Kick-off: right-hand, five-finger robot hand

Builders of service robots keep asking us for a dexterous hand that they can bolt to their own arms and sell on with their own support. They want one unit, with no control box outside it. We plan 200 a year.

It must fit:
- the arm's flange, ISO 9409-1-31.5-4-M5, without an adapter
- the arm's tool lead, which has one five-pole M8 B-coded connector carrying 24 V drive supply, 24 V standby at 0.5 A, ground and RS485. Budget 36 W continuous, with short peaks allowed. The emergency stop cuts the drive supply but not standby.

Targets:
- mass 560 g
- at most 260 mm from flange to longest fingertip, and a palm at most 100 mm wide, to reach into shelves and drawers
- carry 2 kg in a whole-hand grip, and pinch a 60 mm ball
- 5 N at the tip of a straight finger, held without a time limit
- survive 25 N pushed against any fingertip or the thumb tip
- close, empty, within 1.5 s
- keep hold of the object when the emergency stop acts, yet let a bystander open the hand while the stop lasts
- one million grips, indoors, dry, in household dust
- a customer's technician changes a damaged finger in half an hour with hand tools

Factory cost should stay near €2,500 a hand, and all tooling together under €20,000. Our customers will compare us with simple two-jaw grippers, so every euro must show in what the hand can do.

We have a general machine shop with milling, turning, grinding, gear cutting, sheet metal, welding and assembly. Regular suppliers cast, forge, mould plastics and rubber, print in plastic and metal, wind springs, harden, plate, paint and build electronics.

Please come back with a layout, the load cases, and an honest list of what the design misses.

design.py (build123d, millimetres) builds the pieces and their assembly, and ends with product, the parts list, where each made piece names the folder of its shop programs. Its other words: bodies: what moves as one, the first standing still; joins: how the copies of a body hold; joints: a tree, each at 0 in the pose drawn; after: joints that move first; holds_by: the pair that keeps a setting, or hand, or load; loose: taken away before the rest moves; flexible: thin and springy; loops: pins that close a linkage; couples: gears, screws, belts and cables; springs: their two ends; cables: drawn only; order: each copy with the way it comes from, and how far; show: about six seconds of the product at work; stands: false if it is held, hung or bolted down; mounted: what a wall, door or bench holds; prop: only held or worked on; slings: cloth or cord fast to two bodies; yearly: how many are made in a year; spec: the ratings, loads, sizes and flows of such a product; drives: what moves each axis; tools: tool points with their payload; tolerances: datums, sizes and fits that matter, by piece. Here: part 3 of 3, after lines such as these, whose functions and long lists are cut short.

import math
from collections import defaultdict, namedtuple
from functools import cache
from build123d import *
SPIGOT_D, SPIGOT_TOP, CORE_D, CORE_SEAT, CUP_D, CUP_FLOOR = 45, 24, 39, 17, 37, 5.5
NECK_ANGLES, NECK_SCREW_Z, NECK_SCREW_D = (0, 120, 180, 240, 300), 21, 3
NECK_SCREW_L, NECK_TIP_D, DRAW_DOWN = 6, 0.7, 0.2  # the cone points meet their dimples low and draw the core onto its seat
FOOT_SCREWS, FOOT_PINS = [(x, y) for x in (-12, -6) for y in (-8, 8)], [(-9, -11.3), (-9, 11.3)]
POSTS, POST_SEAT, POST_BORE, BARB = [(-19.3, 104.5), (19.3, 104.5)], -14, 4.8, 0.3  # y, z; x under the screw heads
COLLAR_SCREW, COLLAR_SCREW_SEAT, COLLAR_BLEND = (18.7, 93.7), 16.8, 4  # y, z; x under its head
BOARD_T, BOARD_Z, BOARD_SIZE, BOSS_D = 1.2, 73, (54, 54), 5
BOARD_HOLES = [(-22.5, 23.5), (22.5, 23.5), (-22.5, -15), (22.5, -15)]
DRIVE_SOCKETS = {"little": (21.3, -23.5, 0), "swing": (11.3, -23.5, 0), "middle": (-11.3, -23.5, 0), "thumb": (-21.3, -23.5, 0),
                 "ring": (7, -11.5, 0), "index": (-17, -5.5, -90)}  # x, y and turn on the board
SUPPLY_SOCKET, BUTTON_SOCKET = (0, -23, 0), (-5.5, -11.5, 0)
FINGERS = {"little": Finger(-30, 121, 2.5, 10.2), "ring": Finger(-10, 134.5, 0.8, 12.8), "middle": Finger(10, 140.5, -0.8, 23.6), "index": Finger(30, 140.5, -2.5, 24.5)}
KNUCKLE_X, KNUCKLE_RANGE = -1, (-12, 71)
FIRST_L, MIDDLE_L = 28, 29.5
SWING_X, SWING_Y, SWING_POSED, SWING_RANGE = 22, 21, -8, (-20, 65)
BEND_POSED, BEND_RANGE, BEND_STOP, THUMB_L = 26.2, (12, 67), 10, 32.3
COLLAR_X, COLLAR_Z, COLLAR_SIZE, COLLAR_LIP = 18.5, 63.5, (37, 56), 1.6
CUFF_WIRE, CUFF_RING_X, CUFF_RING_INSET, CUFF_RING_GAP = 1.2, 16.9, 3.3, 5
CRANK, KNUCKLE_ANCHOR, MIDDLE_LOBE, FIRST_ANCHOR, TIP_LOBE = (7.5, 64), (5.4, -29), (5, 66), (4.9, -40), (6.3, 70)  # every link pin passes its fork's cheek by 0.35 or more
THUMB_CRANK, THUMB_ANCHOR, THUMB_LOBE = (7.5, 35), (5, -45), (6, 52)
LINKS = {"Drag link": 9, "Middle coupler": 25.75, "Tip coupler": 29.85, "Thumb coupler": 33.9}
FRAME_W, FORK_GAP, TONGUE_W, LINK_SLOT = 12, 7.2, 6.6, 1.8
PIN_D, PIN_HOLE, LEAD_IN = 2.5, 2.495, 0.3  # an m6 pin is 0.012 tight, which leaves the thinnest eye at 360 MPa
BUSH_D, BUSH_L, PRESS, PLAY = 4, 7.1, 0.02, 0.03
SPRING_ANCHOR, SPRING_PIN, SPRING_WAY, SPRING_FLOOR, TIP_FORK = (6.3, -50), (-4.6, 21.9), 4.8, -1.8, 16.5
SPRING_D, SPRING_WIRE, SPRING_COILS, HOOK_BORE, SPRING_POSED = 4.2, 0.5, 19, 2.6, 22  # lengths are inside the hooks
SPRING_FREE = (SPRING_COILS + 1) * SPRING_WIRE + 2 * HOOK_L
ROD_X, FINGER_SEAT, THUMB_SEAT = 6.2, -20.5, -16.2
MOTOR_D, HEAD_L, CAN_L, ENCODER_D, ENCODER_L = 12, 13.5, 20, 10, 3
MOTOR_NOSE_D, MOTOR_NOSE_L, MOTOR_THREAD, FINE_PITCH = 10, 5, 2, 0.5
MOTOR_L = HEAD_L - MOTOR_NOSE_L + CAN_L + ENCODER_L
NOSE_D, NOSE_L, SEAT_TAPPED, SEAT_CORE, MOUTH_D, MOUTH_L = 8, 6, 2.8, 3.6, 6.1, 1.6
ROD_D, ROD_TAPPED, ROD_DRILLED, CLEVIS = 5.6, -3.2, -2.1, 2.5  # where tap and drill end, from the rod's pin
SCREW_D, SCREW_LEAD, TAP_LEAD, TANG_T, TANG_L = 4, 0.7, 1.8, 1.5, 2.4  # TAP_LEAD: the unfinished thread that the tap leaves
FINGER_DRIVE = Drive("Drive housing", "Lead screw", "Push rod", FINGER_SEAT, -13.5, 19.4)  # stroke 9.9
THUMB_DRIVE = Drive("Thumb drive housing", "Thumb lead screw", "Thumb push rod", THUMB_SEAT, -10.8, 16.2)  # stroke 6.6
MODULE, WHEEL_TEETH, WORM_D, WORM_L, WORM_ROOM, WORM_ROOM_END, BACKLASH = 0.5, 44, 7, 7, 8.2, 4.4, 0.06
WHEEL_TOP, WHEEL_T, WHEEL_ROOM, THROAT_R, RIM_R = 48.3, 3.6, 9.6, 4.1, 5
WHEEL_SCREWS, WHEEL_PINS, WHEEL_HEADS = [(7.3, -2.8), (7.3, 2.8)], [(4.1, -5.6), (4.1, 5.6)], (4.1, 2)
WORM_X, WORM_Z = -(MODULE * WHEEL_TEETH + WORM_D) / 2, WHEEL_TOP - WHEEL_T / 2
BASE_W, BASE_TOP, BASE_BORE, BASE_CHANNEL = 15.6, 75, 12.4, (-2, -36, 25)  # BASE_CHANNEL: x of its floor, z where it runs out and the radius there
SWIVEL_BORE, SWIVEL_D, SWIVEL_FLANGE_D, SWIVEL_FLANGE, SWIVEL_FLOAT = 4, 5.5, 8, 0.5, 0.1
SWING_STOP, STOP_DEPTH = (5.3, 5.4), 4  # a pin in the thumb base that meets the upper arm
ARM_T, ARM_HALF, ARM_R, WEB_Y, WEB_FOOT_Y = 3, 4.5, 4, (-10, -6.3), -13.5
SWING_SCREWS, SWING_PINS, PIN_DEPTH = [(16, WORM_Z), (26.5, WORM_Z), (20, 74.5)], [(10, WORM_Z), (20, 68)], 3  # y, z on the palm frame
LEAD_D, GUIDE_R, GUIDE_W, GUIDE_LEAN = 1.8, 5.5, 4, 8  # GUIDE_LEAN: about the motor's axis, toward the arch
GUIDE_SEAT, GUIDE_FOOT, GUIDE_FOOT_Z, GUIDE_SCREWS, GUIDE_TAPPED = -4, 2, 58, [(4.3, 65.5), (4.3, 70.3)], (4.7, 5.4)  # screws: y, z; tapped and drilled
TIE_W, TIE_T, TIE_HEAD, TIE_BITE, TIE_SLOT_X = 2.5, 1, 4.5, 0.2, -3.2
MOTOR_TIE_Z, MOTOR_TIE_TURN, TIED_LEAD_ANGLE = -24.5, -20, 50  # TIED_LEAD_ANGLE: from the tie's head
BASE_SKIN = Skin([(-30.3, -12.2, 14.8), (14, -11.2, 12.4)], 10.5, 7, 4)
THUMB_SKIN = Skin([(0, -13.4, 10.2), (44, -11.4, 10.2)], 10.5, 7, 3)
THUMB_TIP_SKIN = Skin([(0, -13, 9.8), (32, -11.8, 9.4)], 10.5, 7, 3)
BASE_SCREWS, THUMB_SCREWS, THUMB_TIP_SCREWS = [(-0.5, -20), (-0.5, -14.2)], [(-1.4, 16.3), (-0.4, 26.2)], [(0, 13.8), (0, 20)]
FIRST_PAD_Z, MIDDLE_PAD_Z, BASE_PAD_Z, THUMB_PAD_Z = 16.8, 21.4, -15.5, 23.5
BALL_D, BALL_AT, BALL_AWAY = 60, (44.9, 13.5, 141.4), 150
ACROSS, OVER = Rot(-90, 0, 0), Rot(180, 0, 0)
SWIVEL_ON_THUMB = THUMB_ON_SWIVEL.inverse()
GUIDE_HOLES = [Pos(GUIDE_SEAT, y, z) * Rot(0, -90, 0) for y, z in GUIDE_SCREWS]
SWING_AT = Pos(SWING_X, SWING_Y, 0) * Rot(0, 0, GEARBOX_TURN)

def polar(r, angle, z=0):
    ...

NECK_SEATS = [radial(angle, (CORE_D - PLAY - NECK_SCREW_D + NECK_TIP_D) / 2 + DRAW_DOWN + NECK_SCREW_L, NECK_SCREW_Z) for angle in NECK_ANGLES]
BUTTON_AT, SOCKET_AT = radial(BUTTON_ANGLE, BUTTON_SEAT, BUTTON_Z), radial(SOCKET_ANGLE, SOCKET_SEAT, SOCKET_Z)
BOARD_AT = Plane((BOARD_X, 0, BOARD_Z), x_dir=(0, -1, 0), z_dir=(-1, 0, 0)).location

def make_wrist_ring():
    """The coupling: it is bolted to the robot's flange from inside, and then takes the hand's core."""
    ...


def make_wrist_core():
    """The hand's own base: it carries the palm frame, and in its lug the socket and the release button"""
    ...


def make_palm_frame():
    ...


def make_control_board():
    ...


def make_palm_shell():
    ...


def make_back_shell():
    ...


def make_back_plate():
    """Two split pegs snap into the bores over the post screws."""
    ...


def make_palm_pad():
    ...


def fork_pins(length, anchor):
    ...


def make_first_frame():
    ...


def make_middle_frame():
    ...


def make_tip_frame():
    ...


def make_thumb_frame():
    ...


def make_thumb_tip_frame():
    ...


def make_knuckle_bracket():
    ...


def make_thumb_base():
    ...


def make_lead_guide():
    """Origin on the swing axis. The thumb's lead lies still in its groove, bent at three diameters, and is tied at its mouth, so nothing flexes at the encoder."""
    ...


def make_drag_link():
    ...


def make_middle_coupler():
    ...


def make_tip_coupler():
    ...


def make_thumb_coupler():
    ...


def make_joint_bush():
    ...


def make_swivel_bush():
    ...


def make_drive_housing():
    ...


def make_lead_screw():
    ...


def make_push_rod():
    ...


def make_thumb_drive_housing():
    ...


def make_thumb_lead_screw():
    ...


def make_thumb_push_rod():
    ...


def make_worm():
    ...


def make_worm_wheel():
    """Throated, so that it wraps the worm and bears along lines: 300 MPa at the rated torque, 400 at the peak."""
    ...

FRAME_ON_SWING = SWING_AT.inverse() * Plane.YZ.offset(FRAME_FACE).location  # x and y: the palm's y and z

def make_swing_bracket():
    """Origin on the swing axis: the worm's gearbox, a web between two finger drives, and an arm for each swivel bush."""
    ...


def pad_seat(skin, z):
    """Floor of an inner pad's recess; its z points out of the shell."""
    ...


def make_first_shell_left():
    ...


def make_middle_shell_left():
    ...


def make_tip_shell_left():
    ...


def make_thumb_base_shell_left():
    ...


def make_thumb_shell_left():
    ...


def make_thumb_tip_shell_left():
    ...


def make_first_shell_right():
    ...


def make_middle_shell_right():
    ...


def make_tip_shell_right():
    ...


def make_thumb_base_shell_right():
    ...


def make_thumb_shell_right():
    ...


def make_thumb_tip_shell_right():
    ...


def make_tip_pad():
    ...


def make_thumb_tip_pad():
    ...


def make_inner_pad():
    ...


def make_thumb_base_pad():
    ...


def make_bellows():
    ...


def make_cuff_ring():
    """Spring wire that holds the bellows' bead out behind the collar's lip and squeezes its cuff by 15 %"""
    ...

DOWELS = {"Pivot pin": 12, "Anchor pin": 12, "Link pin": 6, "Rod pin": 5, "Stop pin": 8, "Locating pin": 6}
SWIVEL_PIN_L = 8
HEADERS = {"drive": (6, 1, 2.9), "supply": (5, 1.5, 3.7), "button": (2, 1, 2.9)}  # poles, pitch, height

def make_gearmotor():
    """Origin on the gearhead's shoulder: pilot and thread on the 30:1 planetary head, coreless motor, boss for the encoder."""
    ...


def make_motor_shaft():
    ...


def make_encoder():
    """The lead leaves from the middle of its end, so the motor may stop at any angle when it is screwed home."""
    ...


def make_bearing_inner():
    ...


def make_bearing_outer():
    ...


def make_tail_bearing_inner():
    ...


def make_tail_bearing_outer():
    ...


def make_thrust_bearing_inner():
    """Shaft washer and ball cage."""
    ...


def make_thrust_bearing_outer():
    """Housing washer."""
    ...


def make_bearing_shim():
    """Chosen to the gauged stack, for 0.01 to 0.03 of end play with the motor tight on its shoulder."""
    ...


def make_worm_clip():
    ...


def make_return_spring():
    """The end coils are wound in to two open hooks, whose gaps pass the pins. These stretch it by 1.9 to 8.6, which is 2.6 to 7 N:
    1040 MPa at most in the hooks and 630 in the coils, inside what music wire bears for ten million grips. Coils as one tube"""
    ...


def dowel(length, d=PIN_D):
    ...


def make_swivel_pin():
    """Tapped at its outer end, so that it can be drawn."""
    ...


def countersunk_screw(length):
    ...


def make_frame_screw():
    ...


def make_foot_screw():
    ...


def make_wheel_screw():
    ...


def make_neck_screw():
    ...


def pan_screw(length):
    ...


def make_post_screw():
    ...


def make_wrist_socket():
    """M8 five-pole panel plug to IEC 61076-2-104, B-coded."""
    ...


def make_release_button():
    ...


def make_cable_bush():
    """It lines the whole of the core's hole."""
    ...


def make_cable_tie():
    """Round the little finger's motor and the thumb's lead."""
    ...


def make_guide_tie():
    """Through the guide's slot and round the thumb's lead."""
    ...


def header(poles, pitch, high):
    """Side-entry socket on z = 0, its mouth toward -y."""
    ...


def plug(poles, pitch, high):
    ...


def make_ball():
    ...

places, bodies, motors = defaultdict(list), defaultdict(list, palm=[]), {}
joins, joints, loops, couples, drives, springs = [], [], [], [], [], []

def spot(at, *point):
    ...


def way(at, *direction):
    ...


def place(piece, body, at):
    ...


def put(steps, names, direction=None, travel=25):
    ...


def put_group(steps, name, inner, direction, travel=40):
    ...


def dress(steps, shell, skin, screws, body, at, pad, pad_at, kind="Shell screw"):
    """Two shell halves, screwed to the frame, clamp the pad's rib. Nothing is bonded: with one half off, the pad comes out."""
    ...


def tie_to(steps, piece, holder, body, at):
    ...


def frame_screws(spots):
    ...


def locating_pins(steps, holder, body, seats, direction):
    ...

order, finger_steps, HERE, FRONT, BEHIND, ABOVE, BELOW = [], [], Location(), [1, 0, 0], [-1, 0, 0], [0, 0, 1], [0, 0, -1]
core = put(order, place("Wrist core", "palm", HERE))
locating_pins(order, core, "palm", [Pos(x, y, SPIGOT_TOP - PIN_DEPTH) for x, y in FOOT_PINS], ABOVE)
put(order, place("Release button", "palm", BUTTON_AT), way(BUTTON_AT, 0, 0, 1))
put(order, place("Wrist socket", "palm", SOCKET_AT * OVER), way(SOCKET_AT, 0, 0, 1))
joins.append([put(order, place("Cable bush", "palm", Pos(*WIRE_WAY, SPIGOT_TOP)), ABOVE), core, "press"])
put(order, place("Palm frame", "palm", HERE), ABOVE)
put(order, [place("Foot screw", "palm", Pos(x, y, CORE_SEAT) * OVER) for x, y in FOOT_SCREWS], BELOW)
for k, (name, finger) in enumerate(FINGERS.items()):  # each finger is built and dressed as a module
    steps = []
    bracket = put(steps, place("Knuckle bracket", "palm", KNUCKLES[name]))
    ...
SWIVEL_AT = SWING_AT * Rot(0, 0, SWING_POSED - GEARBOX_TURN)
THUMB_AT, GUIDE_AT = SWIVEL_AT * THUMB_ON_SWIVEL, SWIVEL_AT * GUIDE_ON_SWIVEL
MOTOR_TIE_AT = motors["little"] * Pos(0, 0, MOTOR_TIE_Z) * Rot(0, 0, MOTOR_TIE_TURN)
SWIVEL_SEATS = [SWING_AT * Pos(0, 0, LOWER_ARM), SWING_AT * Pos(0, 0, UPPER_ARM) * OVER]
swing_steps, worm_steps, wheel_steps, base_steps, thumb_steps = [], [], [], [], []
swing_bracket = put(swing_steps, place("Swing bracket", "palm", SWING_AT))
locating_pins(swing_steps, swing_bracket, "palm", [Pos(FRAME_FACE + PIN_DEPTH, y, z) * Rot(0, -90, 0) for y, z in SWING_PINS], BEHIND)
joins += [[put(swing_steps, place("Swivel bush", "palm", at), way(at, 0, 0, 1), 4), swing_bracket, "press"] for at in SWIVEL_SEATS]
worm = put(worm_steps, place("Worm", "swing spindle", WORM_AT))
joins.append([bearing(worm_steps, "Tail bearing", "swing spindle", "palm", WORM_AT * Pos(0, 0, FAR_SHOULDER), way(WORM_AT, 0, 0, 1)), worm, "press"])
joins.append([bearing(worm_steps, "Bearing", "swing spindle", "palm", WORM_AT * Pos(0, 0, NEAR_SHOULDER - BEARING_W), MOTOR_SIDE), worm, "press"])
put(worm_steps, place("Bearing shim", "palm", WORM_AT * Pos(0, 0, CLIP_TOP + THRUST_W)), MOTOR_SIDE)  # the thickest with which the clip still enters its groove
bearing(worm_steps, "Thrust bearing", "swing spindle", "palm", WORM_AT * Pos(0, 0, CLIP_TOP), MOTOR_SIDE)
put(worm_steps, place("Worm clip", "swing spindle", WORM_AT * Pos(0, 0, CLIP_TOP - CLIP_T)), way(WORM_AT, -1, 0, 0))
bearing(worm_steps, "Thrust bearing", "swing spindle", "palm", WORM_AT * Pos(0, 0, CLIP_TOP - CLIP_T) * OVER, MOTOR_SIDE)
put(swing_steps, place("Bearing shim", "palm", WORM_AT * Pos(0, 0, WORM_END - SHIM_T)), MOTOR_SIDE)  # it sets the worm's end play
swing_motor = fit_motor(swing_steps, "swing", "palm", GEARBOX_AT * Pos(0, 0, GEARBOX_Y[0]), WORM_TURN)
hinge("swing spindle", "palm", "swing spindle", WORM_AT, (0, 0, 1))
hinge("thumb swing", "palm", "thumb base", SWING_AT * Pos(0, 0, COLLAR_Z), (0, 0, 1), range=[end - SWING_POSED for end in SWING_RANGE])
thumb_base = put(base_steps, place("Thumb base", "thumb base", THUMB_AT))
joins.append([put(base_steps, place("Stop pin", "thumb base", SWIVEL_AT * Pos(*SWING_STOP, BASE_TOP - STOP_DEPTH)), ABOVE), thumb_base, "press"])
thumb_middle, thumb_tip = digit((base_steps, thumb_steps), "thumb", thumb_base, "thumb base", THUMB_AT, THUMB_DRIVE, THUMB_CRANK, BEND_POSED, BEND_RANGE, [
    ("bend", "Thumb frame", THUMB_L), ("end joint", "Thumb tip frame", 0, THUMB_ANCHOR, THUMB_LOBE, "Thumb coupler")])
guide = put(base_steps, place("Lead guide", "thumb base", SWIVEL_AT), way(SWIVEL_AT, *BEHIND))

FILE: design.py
put(base_steps, [place("Shell screw", "thumb base", SWIVEL_AT * at * Pos(0, 0, GUIDE_FOOT)) for at in GUIDE_HOLES], way(SWIVEL_AT, *BEHIND))
tie_to(base_steps, "Guide tie", guide, "thumb base", GUIDE_AT)
wheel = put(wheel_steps, place("Worm wheel", "thumb base", SWIVEL_AT * Pos(0, 0, WORM_Z)))
locating_pins(wheel_steps, wheel, "thumb base", [SWIVEL_AT * Pos(r, y, WHEEL_TOP - WHEEL_T) for r, y in WHEEL_PINS], BELOW)  # they carry the torque; the screws only hold the wheel on
put_group(base_steps, "wheel", wheel_steps, BELOW)
put(base_steps, [place("Wheel screw", "thumb base", SWIVEL_AT * Pos(r, y, WHEEL_TOP - WHEEL_T + WHEEL_HEADS[1]) * OVER) for r, y in WHEEL_SCREWS], BELOW)
put_group(swing_steps, "thumb base", base_steps, way(SWING_AT, 1, 0, 0))
for at, holder in ((SWING_AT * Pos(0, 0, WHEEL_TOP - SWIVEL_PIN_L), wheel), (SWIVEL_SEATS[1] * Pos(0, 0, -ARM_T), thumb_base)):
    joins.append([put(swing_steps, place("Swivel pin", "thumb base", at), way(at, 0, 0, -1)), holder, "press"])
couples.append({"follows": "swing spindle", "drive": "thumb swing", "ratio": WHEEL_TEETH, "between": [worm, wheel]})
drives.append({"joint": "thumb swing", "by": swing_motor, "rated": 0.74, "peak": 1.29, "speed": 95, "brake": False})
put_group(order, "swing drive", swing_steps, FRONT, 80)
put(order, frame_screws(SWING_SCREWS), BEHIND)
order += finger_steps

board_steps, plugs, sockets = [], {}, {}
board = put(board_steps, place("Control board", "palm", BOARD_AT))
for name, (x, y, turn) in {**DRIVE_SOCKETS, "supply": SUPPLY_SOCKET, "button": BUTTON_SOCKET}.items():
    kind, plugs[name] = "Drive" if name in DRIVE_SOCKETS else name.title(), BOARD_AT * Pos(x, y, BOARD_T) * Rot(0, 0, turn)
    sockets[name] = kind, put(board_steps, place(kind + " socket", "palm", plugs[name]), BEHIND)
put_group(order, "board", board_steps, BEHIND)
put(order, [place("Board screw", "palm", BOARD_AT * Pos(x, y, BOARD_T)) for x, y in BOARD_HOLES], BEHIND)
for name, (kind, socket) in sockets.items():  # the plugs hold by friction and pull out by hand
    joins += [[socket, board, "solder"], [put(order, place(kind + " plug", "palm", plugs[name]), way(plugs[name], 0, -1, 0), 4), socket, "press"]]
tie_to(order, "Cable tie", "Gearmotor-1", "palm", MOTOR_TIE_AT)

order.append({"put": [place("Palm shell", "palm", HERE)], "path": [[20, 0, 0], [14, -4, 6.5], [20, 0, 16], [30, 0, 0]]})
put(order, place("Collar screw", "palm", Pos(COLLAR_SCREW_SEAT, *COLLAR_SCREW) * Rot(0, 90, 0)), FRONT, 31)
joins.append([put(order, place("Bellows", "palm", SWIVEL_AT), way(THUMB_AT, 0, 0, 1), 90), "Palm shell-1", "snap"])
order.append({"put": [place("Cuff ring", "palm", Pos(CUFF_RING_X, SWING_Y, COLLAR_Z))], "in_place": "opened"})  # it rides in with the cuff and springs open
put(order, place("Back shell", "palm", HERE), BEHIND, 40)
put(order, [place("Post screw", "palm", Pos(POST_SEAT, y, z) * Rot(0, -90, 0)) for y, z in POSTS], BEHIND)
joins.append([put(order, place("Back plate", "palm", HERE), BEHIND), "Back shell-1", "snap"])
palm_pad = put(order, place("Palm pad", "palm", HERE), FRONT, 10)
joins += [[palm_pad, "Palm shell-1", "snap"], [palm_pad, "Palm shell-1", "glue"]]  # its studs place it, and its whole back is bonded
order += thumb_steps
dress(order, "Thumb base shell", BASE_SKIN, BASE_SCREWS, "thumb base", THUMB_AT, "Thumb base pad", pad_seat(BASE_SKIN, BASE_PAD_Z))
dress(order, "Thumb shell", THUMB_SKIN, THUMB_SCREWS, *thumb_middle, "Inner pad", pad_seat(THUMB_SKIN, THUMB_PAD_Z), "Thumb screw")
dress(order, "Thumb tip shell", THUMB_TIP_SKIN, THUMB_TIP_SCREWS, *thumb_tip, "Thumb tip pad", HERE, "Thumb screw")
put(order, place("Wrist ring", "palm", HERE), BELOW)
for at in NECK_SEATS:  # with these out, the hand lifts off its ring; their outer ends peg the shells' necks
    put(order, place("Neck screw", "palm", at), way(at, 0, 0, 1))
put(order, place("Ball", "ball", Pos(*BALL_AT) * Rot(0, 0, -6) * Rot(102, 0, 0) * Rot(0, 0, 172)), [0, -1, 0], 80)

if __name__ == "__main__":
    def copies(piece, shape):
        return [at * shape for at in places[piece]]

    assembly = Compound(children=[
        *copies("Wrist ring", make_wrist_ring()),  # Wrist ring
        *copies("Wrist core", make_wrist_core()),  # Wrist core
        *copies("Palm frame", make_palm_frame()),  # Palm frame
        *copies("Control board", make_control_board()),  # Control board
        *copies("Palm shell", make_palm_shell()),  # Palm shell
        *copies("Back shell", make_back_shell()),  # Back shell
        *copies("Back plate", make_back_plate()),  # Back plate
        *copies("Palm pad", make_palm_pad()),  # Palm pad
        *copies("Knuckle bracket", make_knuckle_bracket()),  # Knuckle bracket
        *copies("First frame", make_first_frame()),  # First frame
        *copies("Middle frame", make_middle_frame()),  # Middle frame

        *copies("Tip frame", make_tip_frame()),  # Tip frame
        *copies("Thumb base", make_thumb_base()),  # Thumb base
        *copies("Thumb frame", make_thumb_frame()),  # Thumb frame
        *copies("Thumb tip frame", make_thumb_tip_frame()),  # Thumb tip frame
        *copies("Drag link", make_drag_link()),  # Drag link
        *copies("Middle coupler", make_middle_coupler()),  # Middle coupler
        *copies("Tip coupler", make_tip_coupler()),  # Tip coupler
        *copies("Thumb coupler", make_thumb_coupler()),  # Thumb coupler
        *copies("Joint bush", make_joint_bush()),  # Joint bush
        *copies("Swivel bush", make_swivel_bush()),  # Swivel bush
        *copies("Drive housing", make_drive_housing()),  # Drive housing
        *copies("Lead screw", make_lead_screw()),  # Lead screw
        *copies("Push rod", make_push_rod()),  # Push rod
        *copies("Thumb drive housing", make_thumb_drive_housing()),  # Thumb drive housing
        *copies("Thumb lead screw", make_thumb_lead_screw()),  # Thumb lead screw
        *copies("Thumb push rod", make_thumb_push_rod()),  # Thumb push rod
        *copies("Swing bracket", make_swing_bracket()),  # Swing bracket
        *copies("Worm", make_worm()),  # Worm
        *copies("Worm wheel", make_worm_wheel()),  # Worm wheel
        *copies("First shell left", make_first_shell_left()),  # First shell left
        *copies("First shell right", make_first_shell_right()),  # First shell right
        *copies("Middle shell left", make_middle_shell_left()),  # Middle shell left
        *copies("Middle shell right", make_middle_shell_right()),  # Middle shell right
        *copies("Tip shell left", make_tip_shell_left()),  # Tip shell left
        *copies("Tip shell right", make_tip_shell_right()),  # Tip shell right
        *copies("Thumb base shell left", make_thumb_base_shell_left()),  # Thumb base shell left
        *copies("Thumb base shell right", make_thumb_base_shell_right()),  # Thumb base shell right
        *copies("Thumb shell left", make_thumb_shell_left()),  # Thumb shell left
        *copies("Thumb shell right", make_thumb_shell_right()),  # Thumb shell right
        *copies("Thumb tip shell left", make_thumb_tip_shell_left()),  # Thumb tip shell left
        *copies("Thumb tip shell right", make_thumb_tip_shell_right()),  # Thumb tip shell right
        *copies("Tip pad", make_tip_pad()),  # Tip pad
        *copies("Thumb tip pad", make_thumb_tip_pad()),  # Thumb tip pad
        *copies("Inner pad", make_inner_pad()),  # Inner pad
        *copies("Thumb base pad", make_thumb_base_pad()),  # Thumb base pad
        *copies("Bellows", make_bellows()),  # Bellows
        *copies("Cuff ring", make_cuff_ring()),  # Cuff ring
        *copies("Lead guide", make_lead_guide()),  # Lead guide
        *copies("Gearmotor", make_gearmotor()),  # Gearmotor
        *copies("Motor shaft", make_motor_shaft()),  # Motor shaft
        *copies("Encoder", make_encoder()),  # Encoder
        *copies("Bearing inner", make_bearing_inner()),  # Bearing inner
        *copies("Bearing outer", make_bearing_outer()),  # Bearing outer
        *copies("Thrust bearing inner", make_thrust_bearing_inner()),  # Thrust bearing inner
        *copies("Thrust bearing outer", make_thrust_bearing_outer()),  # Thrust bearing outer
        *copies("Tail bearing inner", make_tail_bearing_inner()),  # Tail bearing inner
        *copies("Tail bearing outer", make_tail_bearing_outer()),  # Tail bearing outer
        *copies("Bearing shim", make_bearing_shim()),  # Bearing shim
        *copies("Worm clip", make_worm_clip()),  # Worm clip
        *copies("Return spring", make_return_spring()),  # Return spring
        *copies("Wheel screw", make_wheel_screw()),  # Wheel screw
        *copies("Shell screw", countersunk_screw(6)),  # Shell screw
        *copies("Frame screw", make_frame_screw()),  # Frame screw
        *copies("Foot screw", make_foot_screw()),  # Foot screw
        *copies("Board screw", pan_screw(5)),  # Board screw
        *copies("Collar screw", pan_screw(30)),  # Collar screw
        *copies("Post screw", make_post_screw()),  # Post screw
        *copies("Wrist socket", make_wrist_socket()),  # Wrist socket
        *copies("Release button", make_release_button()),  # Release button
        *copies("Cable bush", make_cable_bush()),  # Cable bush
        *copies("Cable tie", make_cable_tie()),  # Cable tie
        *copies("Guide tie", make_guide_tie()),  # Guide tie
        *copies("Ball", make_ball()),  # Ball
        *copies("Neck screw", make_neck_screw()),  # Neck screw
        *copies("Thumb screw", countersunk_screw(8)),  # Thumb screw
        *copies("Pivot pin", dowel(DOWELS["Pivot pin"])),  # Pivot pin
        *copies("Anchor pin", dowel(DOWELS["Anchor pin"])),  # Anchor pin
        *copies("Link pin", dowel(DOWELS["Link pin"])),  # Link pin
        *copies("Rod pin", dowel(DOWELS["Rod pin"])),  # Rod pin
        *copies("Swivel pin", make_swivel_pin()),  # Swivel pin
        *copies("Stop pin", dowel(DOWELS["Stop pin"])),  # Stop pin
        *copies("Locating pin", dowel(DOWELS["Locating pin"])),  # Locating pin
        *copies("Drive socket", header(*HEADERS["drive"])),  # Drive socket
        *copies("Drive plug", plug(*HEADERS["drive"])),  # Drive plug
        *copies("Supply socket", header(*HEADERS["supply"])),  # Supply socket
        *copies("Supply plug", plug(*HEADERS["supply"])),  # Supply plug
        *copies("Button socket", header(*HEADERS["button"])),  # Button socket
        *copies("Button plug", plug(*HEADERS["button"])),  # Button plug
    ])


def made(material, finish, *names):
    return {name: {"folder": name.lower().replace(" ", "_"), "material": material, "finish": finish, **({"threads": THREADS[name]} if name in THREADS else {})} for name in names}


def male(d, pitch, start, end):
    return [{"male": True, "d": d, "pitch": pitch, "from": [0, 0, start], "to": [0, 0, end]}]


def female(d, pitch, start, end, x=0):
    return [{"male": False, "d": d, "pitch": pitch, "from": [x, 0, start], "to": [x, 0, end]}]


THREADS = {**{piece: thread for drive in (FINGER_DRIVE, THUMB_DRIVE) for piece, thread in (
               (drive.housing, male(NOSE_D, FINE_PITCH, 0.9, NOSE_L)), (drive.screw, male(SCREW_D, SCREW_LEAD, drive.thrust_top + 1, drive.screw_top)),
               (drive.rod, female(SCREW_D, SCREW_LEAD, -drive.rod_l, ROD_TAPPED)))},
           "Knuckle bracket": female(NOSE_D, FINE_PITCH, FINGER_SEAT, FINGER_SEAT + NOSE_L, ROD_X), "Thumb base": female(NOSE_D, FINE_PITCH, THUMB_SEAT, THUMB_SEAT + NOSE_L, ROD_X)}


def pin_seats(spots, width):
    """A point in each cheek."""
    return [(x, end * (width / 2 - 1), z) for x, z in spots for end in (1, -1)]


def frame_seats(lobe, length=0, anchor=None):
    return pin_seats([polar(*lobe)], TONGUE_W) + pin_seats(fork_pins(length, anchor), FRAME_W)


# Pins and bushes are held by their press alone: JS6 holes keep the m6 pins 0.004 to 0.016 tight, and js6 bushes are 0.003 to 0.024 tight in H7.
PIN_SEATS = {"Knuckle bracket": pin_seats(fork_pins(0, KNUCKLE_ANCHOR), FRAME_W),
             "First frame": frame_seats(CRANK, FIRST_L, FIRST_ANCHOR), "Middle frame": frame_seats(MIDDLE_LOBE, MIDDLE_L, SPRING_ANCHOR), "Tip frame": frame_seats(TIP_LOBE),
             "Thumb base": [*pin_seats(fork_pins(0, THUMB_ANCHOR), FRAME_W), spot(SWIVEL_ON_THUMB, *SWING_STOP, BASE_TOP - STOP_DEPTH / 2)],
             "Thumb frame": frame_seats(THUMB_CRANK, THUMB_L, SPRING_ANCHOR), "Thumb tip frame": frame_seats(THUMB_LOBE),
             **{drive.rod: pin_seats([(0, 0)], ROD_D) for drive in (FINGER_DRIVE, THUMB_DRIVE)},
             "Wrist core": [(x, y, SPIGOT_TOP - PIN_DEPTH / 2) for x, y in FOOT_PINS], "Worm wheel": [(r, y, 0) for r, y in WHEEL_PINS],
             "Swing bracket": [spot(FRAME_ON_SWING, y, z, PIN_DEPTH / 2) for y, z in SWING_PINS]}
TOLERANCES = {**{piece: {"features": [{"at": spot(HERE, *at), "d": PIN_HOLE, "size": "JS6"} for at in seats]} for piece, seats in PIN_SEATS.items()},
              **{piece: {"features": [{"at": [0, 0, z], "d": seat + PRESS, "size": "js6"}]} for piece, seat, z in (("Joint bush", BUSH_D, 0), ("Swivel bush", SWIVEL_D, -ARM_T / 2))}}


def lead(name, d, finish, start, *through, pole=0):
    high = HEADERS[name if name == "supply" else "drive"][2] / 2
    return {"d": d, "finish": finish, "through": [*start, *[["palm", list(p)] for p in through], ["palm", spot(plugs[name], pole, -3.8, high), way(plugs[name], 0, 1, 0)]]}


def drive_lead(name, *through, body="palm", held=()):
    return lead(name, LEAD_D, "black rubber", [[body, spot(motors[name], 0, 0, -MOTOR_L), way(motors[name], 0, 0, -1)], *held], *through)


# Round the guide to its tie; a free arch of 72 in front of the finger motors, which bends no tighter than R 15 over the whole swing; the second tie.
THUMB_ARCH = [*[["thumb base", spot(at, -GUIDE_R, 0, 0), way(at, *ABOVE)] for at in (*[GUIDE_AT * Rot(0, -turn, 0) for turn in (90, 45, 0)], GUIDE_AT * Pos(0, 0, TIE_W))],
              ["palm", [13.2, -0.5, 78.2], [0, -1, 0]],
              *[["palm", spot(MOTOR_TIE_AT, *polar((MOTOR_D + LEAD_D) / 2, TIED_LEAD_ANGLE), z), way(MOTOR_TIE_AT, *BELOW)] for z in (TIE_W, 0)]]


def pose(seconds, **angles):
    """Angles from the straight hand; what is not named stays."""
    posed = {"swing": ("thumb swing", SWING_POSED), "bend": ("thumb bend", BEND_POSED), **{name: (name + " knuckle", f.posed) for name, f in FINGERS.items()}, "ball": ("ball", 0)}
    return {"move": {posed[name][0]: angle - posed[name][1] for name, angle in angles.items()}, "seconds": seconds}


GEARMOTOR = "coreless DC gear motor 12 x 36.5 mm, 12 V 3.5 W, 6.9 ohm, 0.12 mH, 21000 rpm, 2 mNm rated, 3.5 mNm peak, 30:1, M10x0.5 nose with pilot, with 3.3 V three-pulse quadrature encoder"
BEARING, TAIL_BEARING, THRUST_BEARING = "ball bearing 618/4, 4x9x2.5", "ball bearing MR63ZZ, 3x6x2.5", "thrust ball bearing F4-9M, 4x9x4"

product = {
    "name": "Five-finger dexterous robot hand",
    "yearly": 200,
    "pieces": {
        **made("aluminium 6061-T6", "black anodised", "Wrist ring", "Drive housing", "Thumb drive housing"),
        **made("aluminium 7075-T6", "black anodised", "Wrist core", "Palm frame", "Knuckle bracket", "Swing bracket", "Thumb base",
               "First frame", "Middle frame", "Tip frame", "Thumb frame", "Thumb tip frame"),
        **made("stainless spring steel 301", "stainless steel", "Cuff ring", *LINKS),
        **made("stainless steel 303", "stainless steel", "Lead screw", "Thumb lead screw"),
        **made("stainless steel 420", "stainless steel", "Worm"),
        **made("phosphor bronze", "bronze", "Joint bush", "Swivel bush"),
        **made("hard-drawn phosphor bronze", "bronze", "Worm wheel"),
        **made("phosphor bronze", "black oxide", "Push rod", "Thumb push rod"),
        **made("PA12", "#e2e2e2 paint", "Back plate", *[name for name in places if " shell" in name]),
        **made("PA12", "white plastic", "Lead guide"),
        **made("silicone", "#9a9a9a rubber", "Bellows"),
        **made("rubber NBR", "#9a9a9a rubber", *[name for name in places if name.endswith(" pad")]),
        **made("FR4", "green", "Control board"),
        "Gearmotor": {"bought": GEARMOTOR, "finish": "nickel steel", "material": "steel", "grams": 15, "threads": male(MOTOR_NOSE_D, FINE_PITCH, 0, MOTOR_THREAD)},
        "Motor shaft": {"bought": GEARMOTOR, "finish": "steel", "material": "steel", "grams": 0.6},
        "Encoder": {"bought": GEARMOTOR, "finish": "black plastic", "material": "PBT", "grams": 1},
        "Bearing inner": {"bought": BEARING, "finish": "steel", "material": "steel", "grams": 0.2},
        "Bearing outer": {"bought": BEARING, "finish": "steel", "material": "steel", "grams": 0.5},
        "Thrust bearing inner": {"bought": THRUST_BEARING, "finish": "steel", "material": "steel", "grams": 0.7},
        "Thrust bearing outer": {"bought": THRUST_BEARING, "finish": "steel", "material": "steel", "grams": 0.4},
        "Tail bearing inner": {"bought": TAIL_BEARING, "finish": "steel", "material": "steel", "grams": 0.1},
        "Tail bearing outer": {"bought": TAIL_BEARING, "finish": "steel", "material": "steel", "grams": 0.2},
        "Bearing shim": {"bought": "shim ring 7.5 x 9 x 0.2, from a set of 0.1 to 0.5 in steps of 0.02", "finish": "steel", "material": "steel"},
        "Worm clip": {"bought": "DIN6799 3.2"},
        "Return spring": {"bought": f"extension spring {SPRING_WIRE} x {SPRING_D} x {SPRING_FREE:g}, music wire, {SPRING_COILS} coils, 0.66 N/mm, 1.3 N initial tension, reduced open hooks of {HOOK_BORE} bore",
                          "finish": "blackened steel", "material": "spring steel", "grams": 0.4, "flexible": True},
        **{name: {"bought": f"dowel pin {PIN_D} m6 x {length}, steel hardened to 60 HRC and ground", "finish": "steel", "material": "steel"} for name, length in DOWELS.items()},
        "Swivel pin": {"bought": f"pull dowel pin {SWIVEL_BORE} m6 x {SWIVEL_PIN_L}, tapped at one end, steel hardened to 60 HRC and ground", "finish": "steel", "material": "steel"},
        "Shell screw": {"bought": "ISO 7046 M2x6 countersunk screw, cross recess, black", "finish": "blackened steel", "material": "steel", "threads": male(2, 0.4, -1.2, -6)},
        "Thumb screw": {"bought": "ISO 7046 M2x8 countersunk screw, cross recess, black", "finish": "blackened steel", "material": "steel", "threads": male(2, 0.4, -1.2, -8)},
        "Neck screw": {"bought": "ISO 4027 M3x6 set screw, cone point, A2", "finish": "stainless steel", "material": "stainless steel", "threads": male(NECK_SCREW_D, 0.5, 0, -NECK_SCREW_L)},
        "Collar screw": {"bought": "DIN 7985 M2x30 pan head screw, cross recess, black", "finish": "blackened steel", "material": "steel", "threads": male(2, 0.4, 0, -30)},
        "Wheel screw": {"bought": "ISO4762 M2x6"},
        "Frame screw": {"bought": "ISO10642 M2.5x8"},
        "Foot screw": {"bought": "ISO4762 M3x14"},
        "Board screw": {"bought": "ISO7045 M2x5"},
        "Post screw": {"bought": "TAPPING 2.2x13"},
        "Wrist socket": {"bought": "M8 panel connector, 5 poles, B-coded, 30 V 3 A", "finish": "nickel brass", "material": "brass", "grams": 4, "threads": male(NOSE_D, FINE_PITCH, 0, 5)},
        "Release button": {"bought": "sealed push button switch M6x0.5 with rubber cap, 24 V 1 A", "finish": "#707070 rubber", "material": "brass", "grams": 2, "threads": male(6, FINE_PITCH, 0, -5)},
        **{f"{kind} {part}": {"bought": name, "finish": "ivory plastic", "material": "PA6", "grams": 0.2} for kind, *names in (
            ("Drive", "JST SM06B-SRSS-TB socket, 1 A", "JST SHR-06V-S-B keyed plug, 1 A"), ("Supply", "JST S5B-ZR-SM4A-TF socket, 2 A", "JST ZHR-5 keyed plug, 2 A"),
            ("Button", "JST SM02B-SRSS-TB socket, 1 A", "JST SHR-02V-S-B keyed plug, 1 A")) for part, name in zip(("socket", "plug"), names)},
        "Cable bush": {"bought": "rubber sleeve grommet for an 8 mm hole, 7 mm bore, 7 mm long", "finish": "black rubber", "material": "rubber", "grams": 0.1},
        "Cable tie": {"bought": "cable tie 2.5 x 100, cut off", "finish": "black plastic", "material": "PA6", "grams": 0.1},
        "Guide tie": {"bought": "cable tie 2.5 x 60, cut off", "finish": "black plastic", "material": "PA6", "grams": 0.1},
        "Ball": {"bought": "foam practice ball 60 mm", "finish": "#dc3c14 rubber", "material": "foam", "grams": 20, "prop": True},
    },
    "tolerances": TOLERANCES,
    "bodies": bodies,
    "joins": joins,  # every thread in metal, the gearmotors' noses too, also gets medium threadlocker, which is not listed
    "joints": joints + [{"name": "ball", "type": "slide", "on": "palm", "moves": "ball", "at": BALL_AT, "axis": [0.3, 0.95, 0], "range": [0, BALL_AWAY], "loose": True, "after": {"thumb bend": BEND_RANGE[0] - BEND_POSED}, "holds_by": ["Thumb tip pad-1", "Ball-1"]}],
    "loops": loops,
    "couples": couples,
    "springs": springs,
    "slings": [["Bellows-1", "palm", "thumb base"]],
    # Linear drives: 2 mNm x 30 x 0.8 on an M4 screw (31 %) is 133 N, and 230 N at a mean 0.65 A; 8.2 mm/s closes a finger in 1.2 s.
    # Through the couplers a fingertip gives 6 to 9 N rated and 11 to 15 N peak, the thumb 11 to 20 N and 19 to 35 N.
    # Their torque is for the mean crank arm of 6.8 mm, which runs from 5 to 7.6 over the stroke
    # Swing: 48 mNm x 44 x 0.35. Screws (3.6 degrees) and worm (4.1 degrees) are greased and lock themselves, so no drive has a brake.
    # Each drive finds its zero at low duty, 2 degrees past its open end: a digit on its anchor pin, the swing on its stop pin.
    "drives": drives,
    # The hand's 2 kg, and the share of it that each digit holds in a grip.
    "tools": [{"on": "Palm pad-1", "at": BALL_AT, "payload_kg": 2}, {"on": "Thumb tip pad-1", "at": spot(thumb_tip[1], 10, 0, 18), "payload_kg": 1},
              *[{"on": f"Tip pad-{k}", "at": spot(at, 9, 0, 20), "payload_kg": 0.5} for k, at in enumerate(places["Tip pad"], 1)]],
    # Drive 24 V, 1.3 A at rated force, 2.2 A for an instant: from the host through the wrist socket and the five-core supply lead (with RS485) to the board's fuse.
    # The host's emergency stop cuts it, and the grip stays shut.
    # An SM712 array right behind the board's inlet clamps both RS485 lines to ground against static and surges.
    # Standby 24 V, 0.5 A, on its own pole and fuse, is never cut: controller and encoders keep their count through a stop.
    # 12 V, 3 A (4 A peak): step-down converter on the board, for six DRV8870 bridges, each switched off once its digit stands.
    # The controller holds a motor to a mean 0.65 A by 100 kHz PWM (41 % at stall, 0.77 A at the ripple's crest); a bridge's own trip, 1.1 A, is for faults only.
    # A suppressor diode takes what the motors return in braking, 0.1 J at most, and keeps the rail under 17 V.
    # 3.3 V, 0.1 A: step-down converter on the board, from either 24 V, for controller, transceiver and encoders.
    # Each of the six drives has one six-core lead: two cores from its bridge to the motor, four from its encoder to the controller.
    # The release button's two wires feed the bridges from standby only while it is held; the controller sees it and opens the digits one by one.
    # Supply and button plugs are clipped onto their wires once these are through the core.
    "cables": [
        lead("supply", 3, "grey rubber", [["palm", spot(SOCKET_AT, 0, 0, -5), way(SOCKET_AT, 0, 0, -1)]], (-1, 8, 9.3), (-8, 1.8, 13.5), (-11, -0.5, 23.5), (-15.8, 0.5, 34)),
        *[lead("button", 0.8, colour + " rubber", [["palm", spot(BUTTON_AT, 0, y, -5), way(BUTTON_AT, 0, 0, -1)]], (5.3, 7 + y, 14), (-8.9, 3.8 + y, 14.8), (-11.2 - y, 1.7, 20.5),
               (-11.4 - y, 2.2, 28), (-20.5, 5 + y, 38), (-21.3, 5.5 + y, 50), pole=-y) for colour, y in (("red", 0.5), ("black", -0.5))],
        drive_lead("little", (1.5, -24.5, 35), (-8, -22, 35), (-15.5, -21.3, 38.5)),
        drive_lead("ring", (6.8, -10, 45), (1, -14.5, 34.5), (-11, -16.5, 33), (-20.5, -10, 39), (-22, -6.5, 48.5)),
        drive_lead("middle", (8.8, 6, 52.3), (11.5, 3.7, 42), (5, 11, 33.3), (-5, 17.9, 30.6), (-16.2, 16.2, 33.3)),
        drive_lead("index", (2.9, 29, 54.7), (-6, 38.6, 57), (-12.8, 39, 63), (-18, 30, 67)),
        drive_lead("swing", (-10, -33.3, 51.5), (-5.8, -29.7, 62), (-1, -19.7, 58.5), (3.6, -17.5, 47), (0, -17, 37.2), (-13, -15.8, 36.3)),
        drive_lead("thumb", (11.7, -19.5, 39.5), (11.5, -8, 34.5), (11.5, 6, 33.5), (6, 19, 35.7), (-7, 22.3, 33.4), (-16.6, 22.1, 37.4), body="thumb base", held=THUMB_ARCH),
    ],
    "order": order,
    "show": [
        pose(0.6, little=-5, ring=-5, middle=-5, index=-5, bend=12),
        pose(0.6, ball=BALL_AWAY),
        pose(0.8, swing=65),
        pose(1.1, **{name: KNUCKLE_RANGE[1] for name in FINGERS}),
        pose(1.2, index=KNUCKLE_RANGE[0], middle=KNUCKLE_RANGE[0], bend=65),
        pose(1.1, little=-5, ring=-5, middle=-5, index=-5, bend=12, swing=SWING_POSED),
        pose(0.6, ball=0),
        pose(0.6, bend=BEND_POSED, **{name: f.posed for name, f in FINGERS.items()}),
    ],
    "stands": False,
    "mounted": ["Wrist ring-1"],
    "spec": {"grams": 560,
             "volts": 24, "watts": 36, "mates": [["Wrist ring-1", "PCD 31.5"]],
             "loads": [{"on": f"{frame}-1", "newtons": 25, "way": way(places[frame][0], -1, 0, 0), "at": spot(places[frame][0], 0, 0, 20)} for frame in ("Tip frame", "Thumb tip frame")]},
}
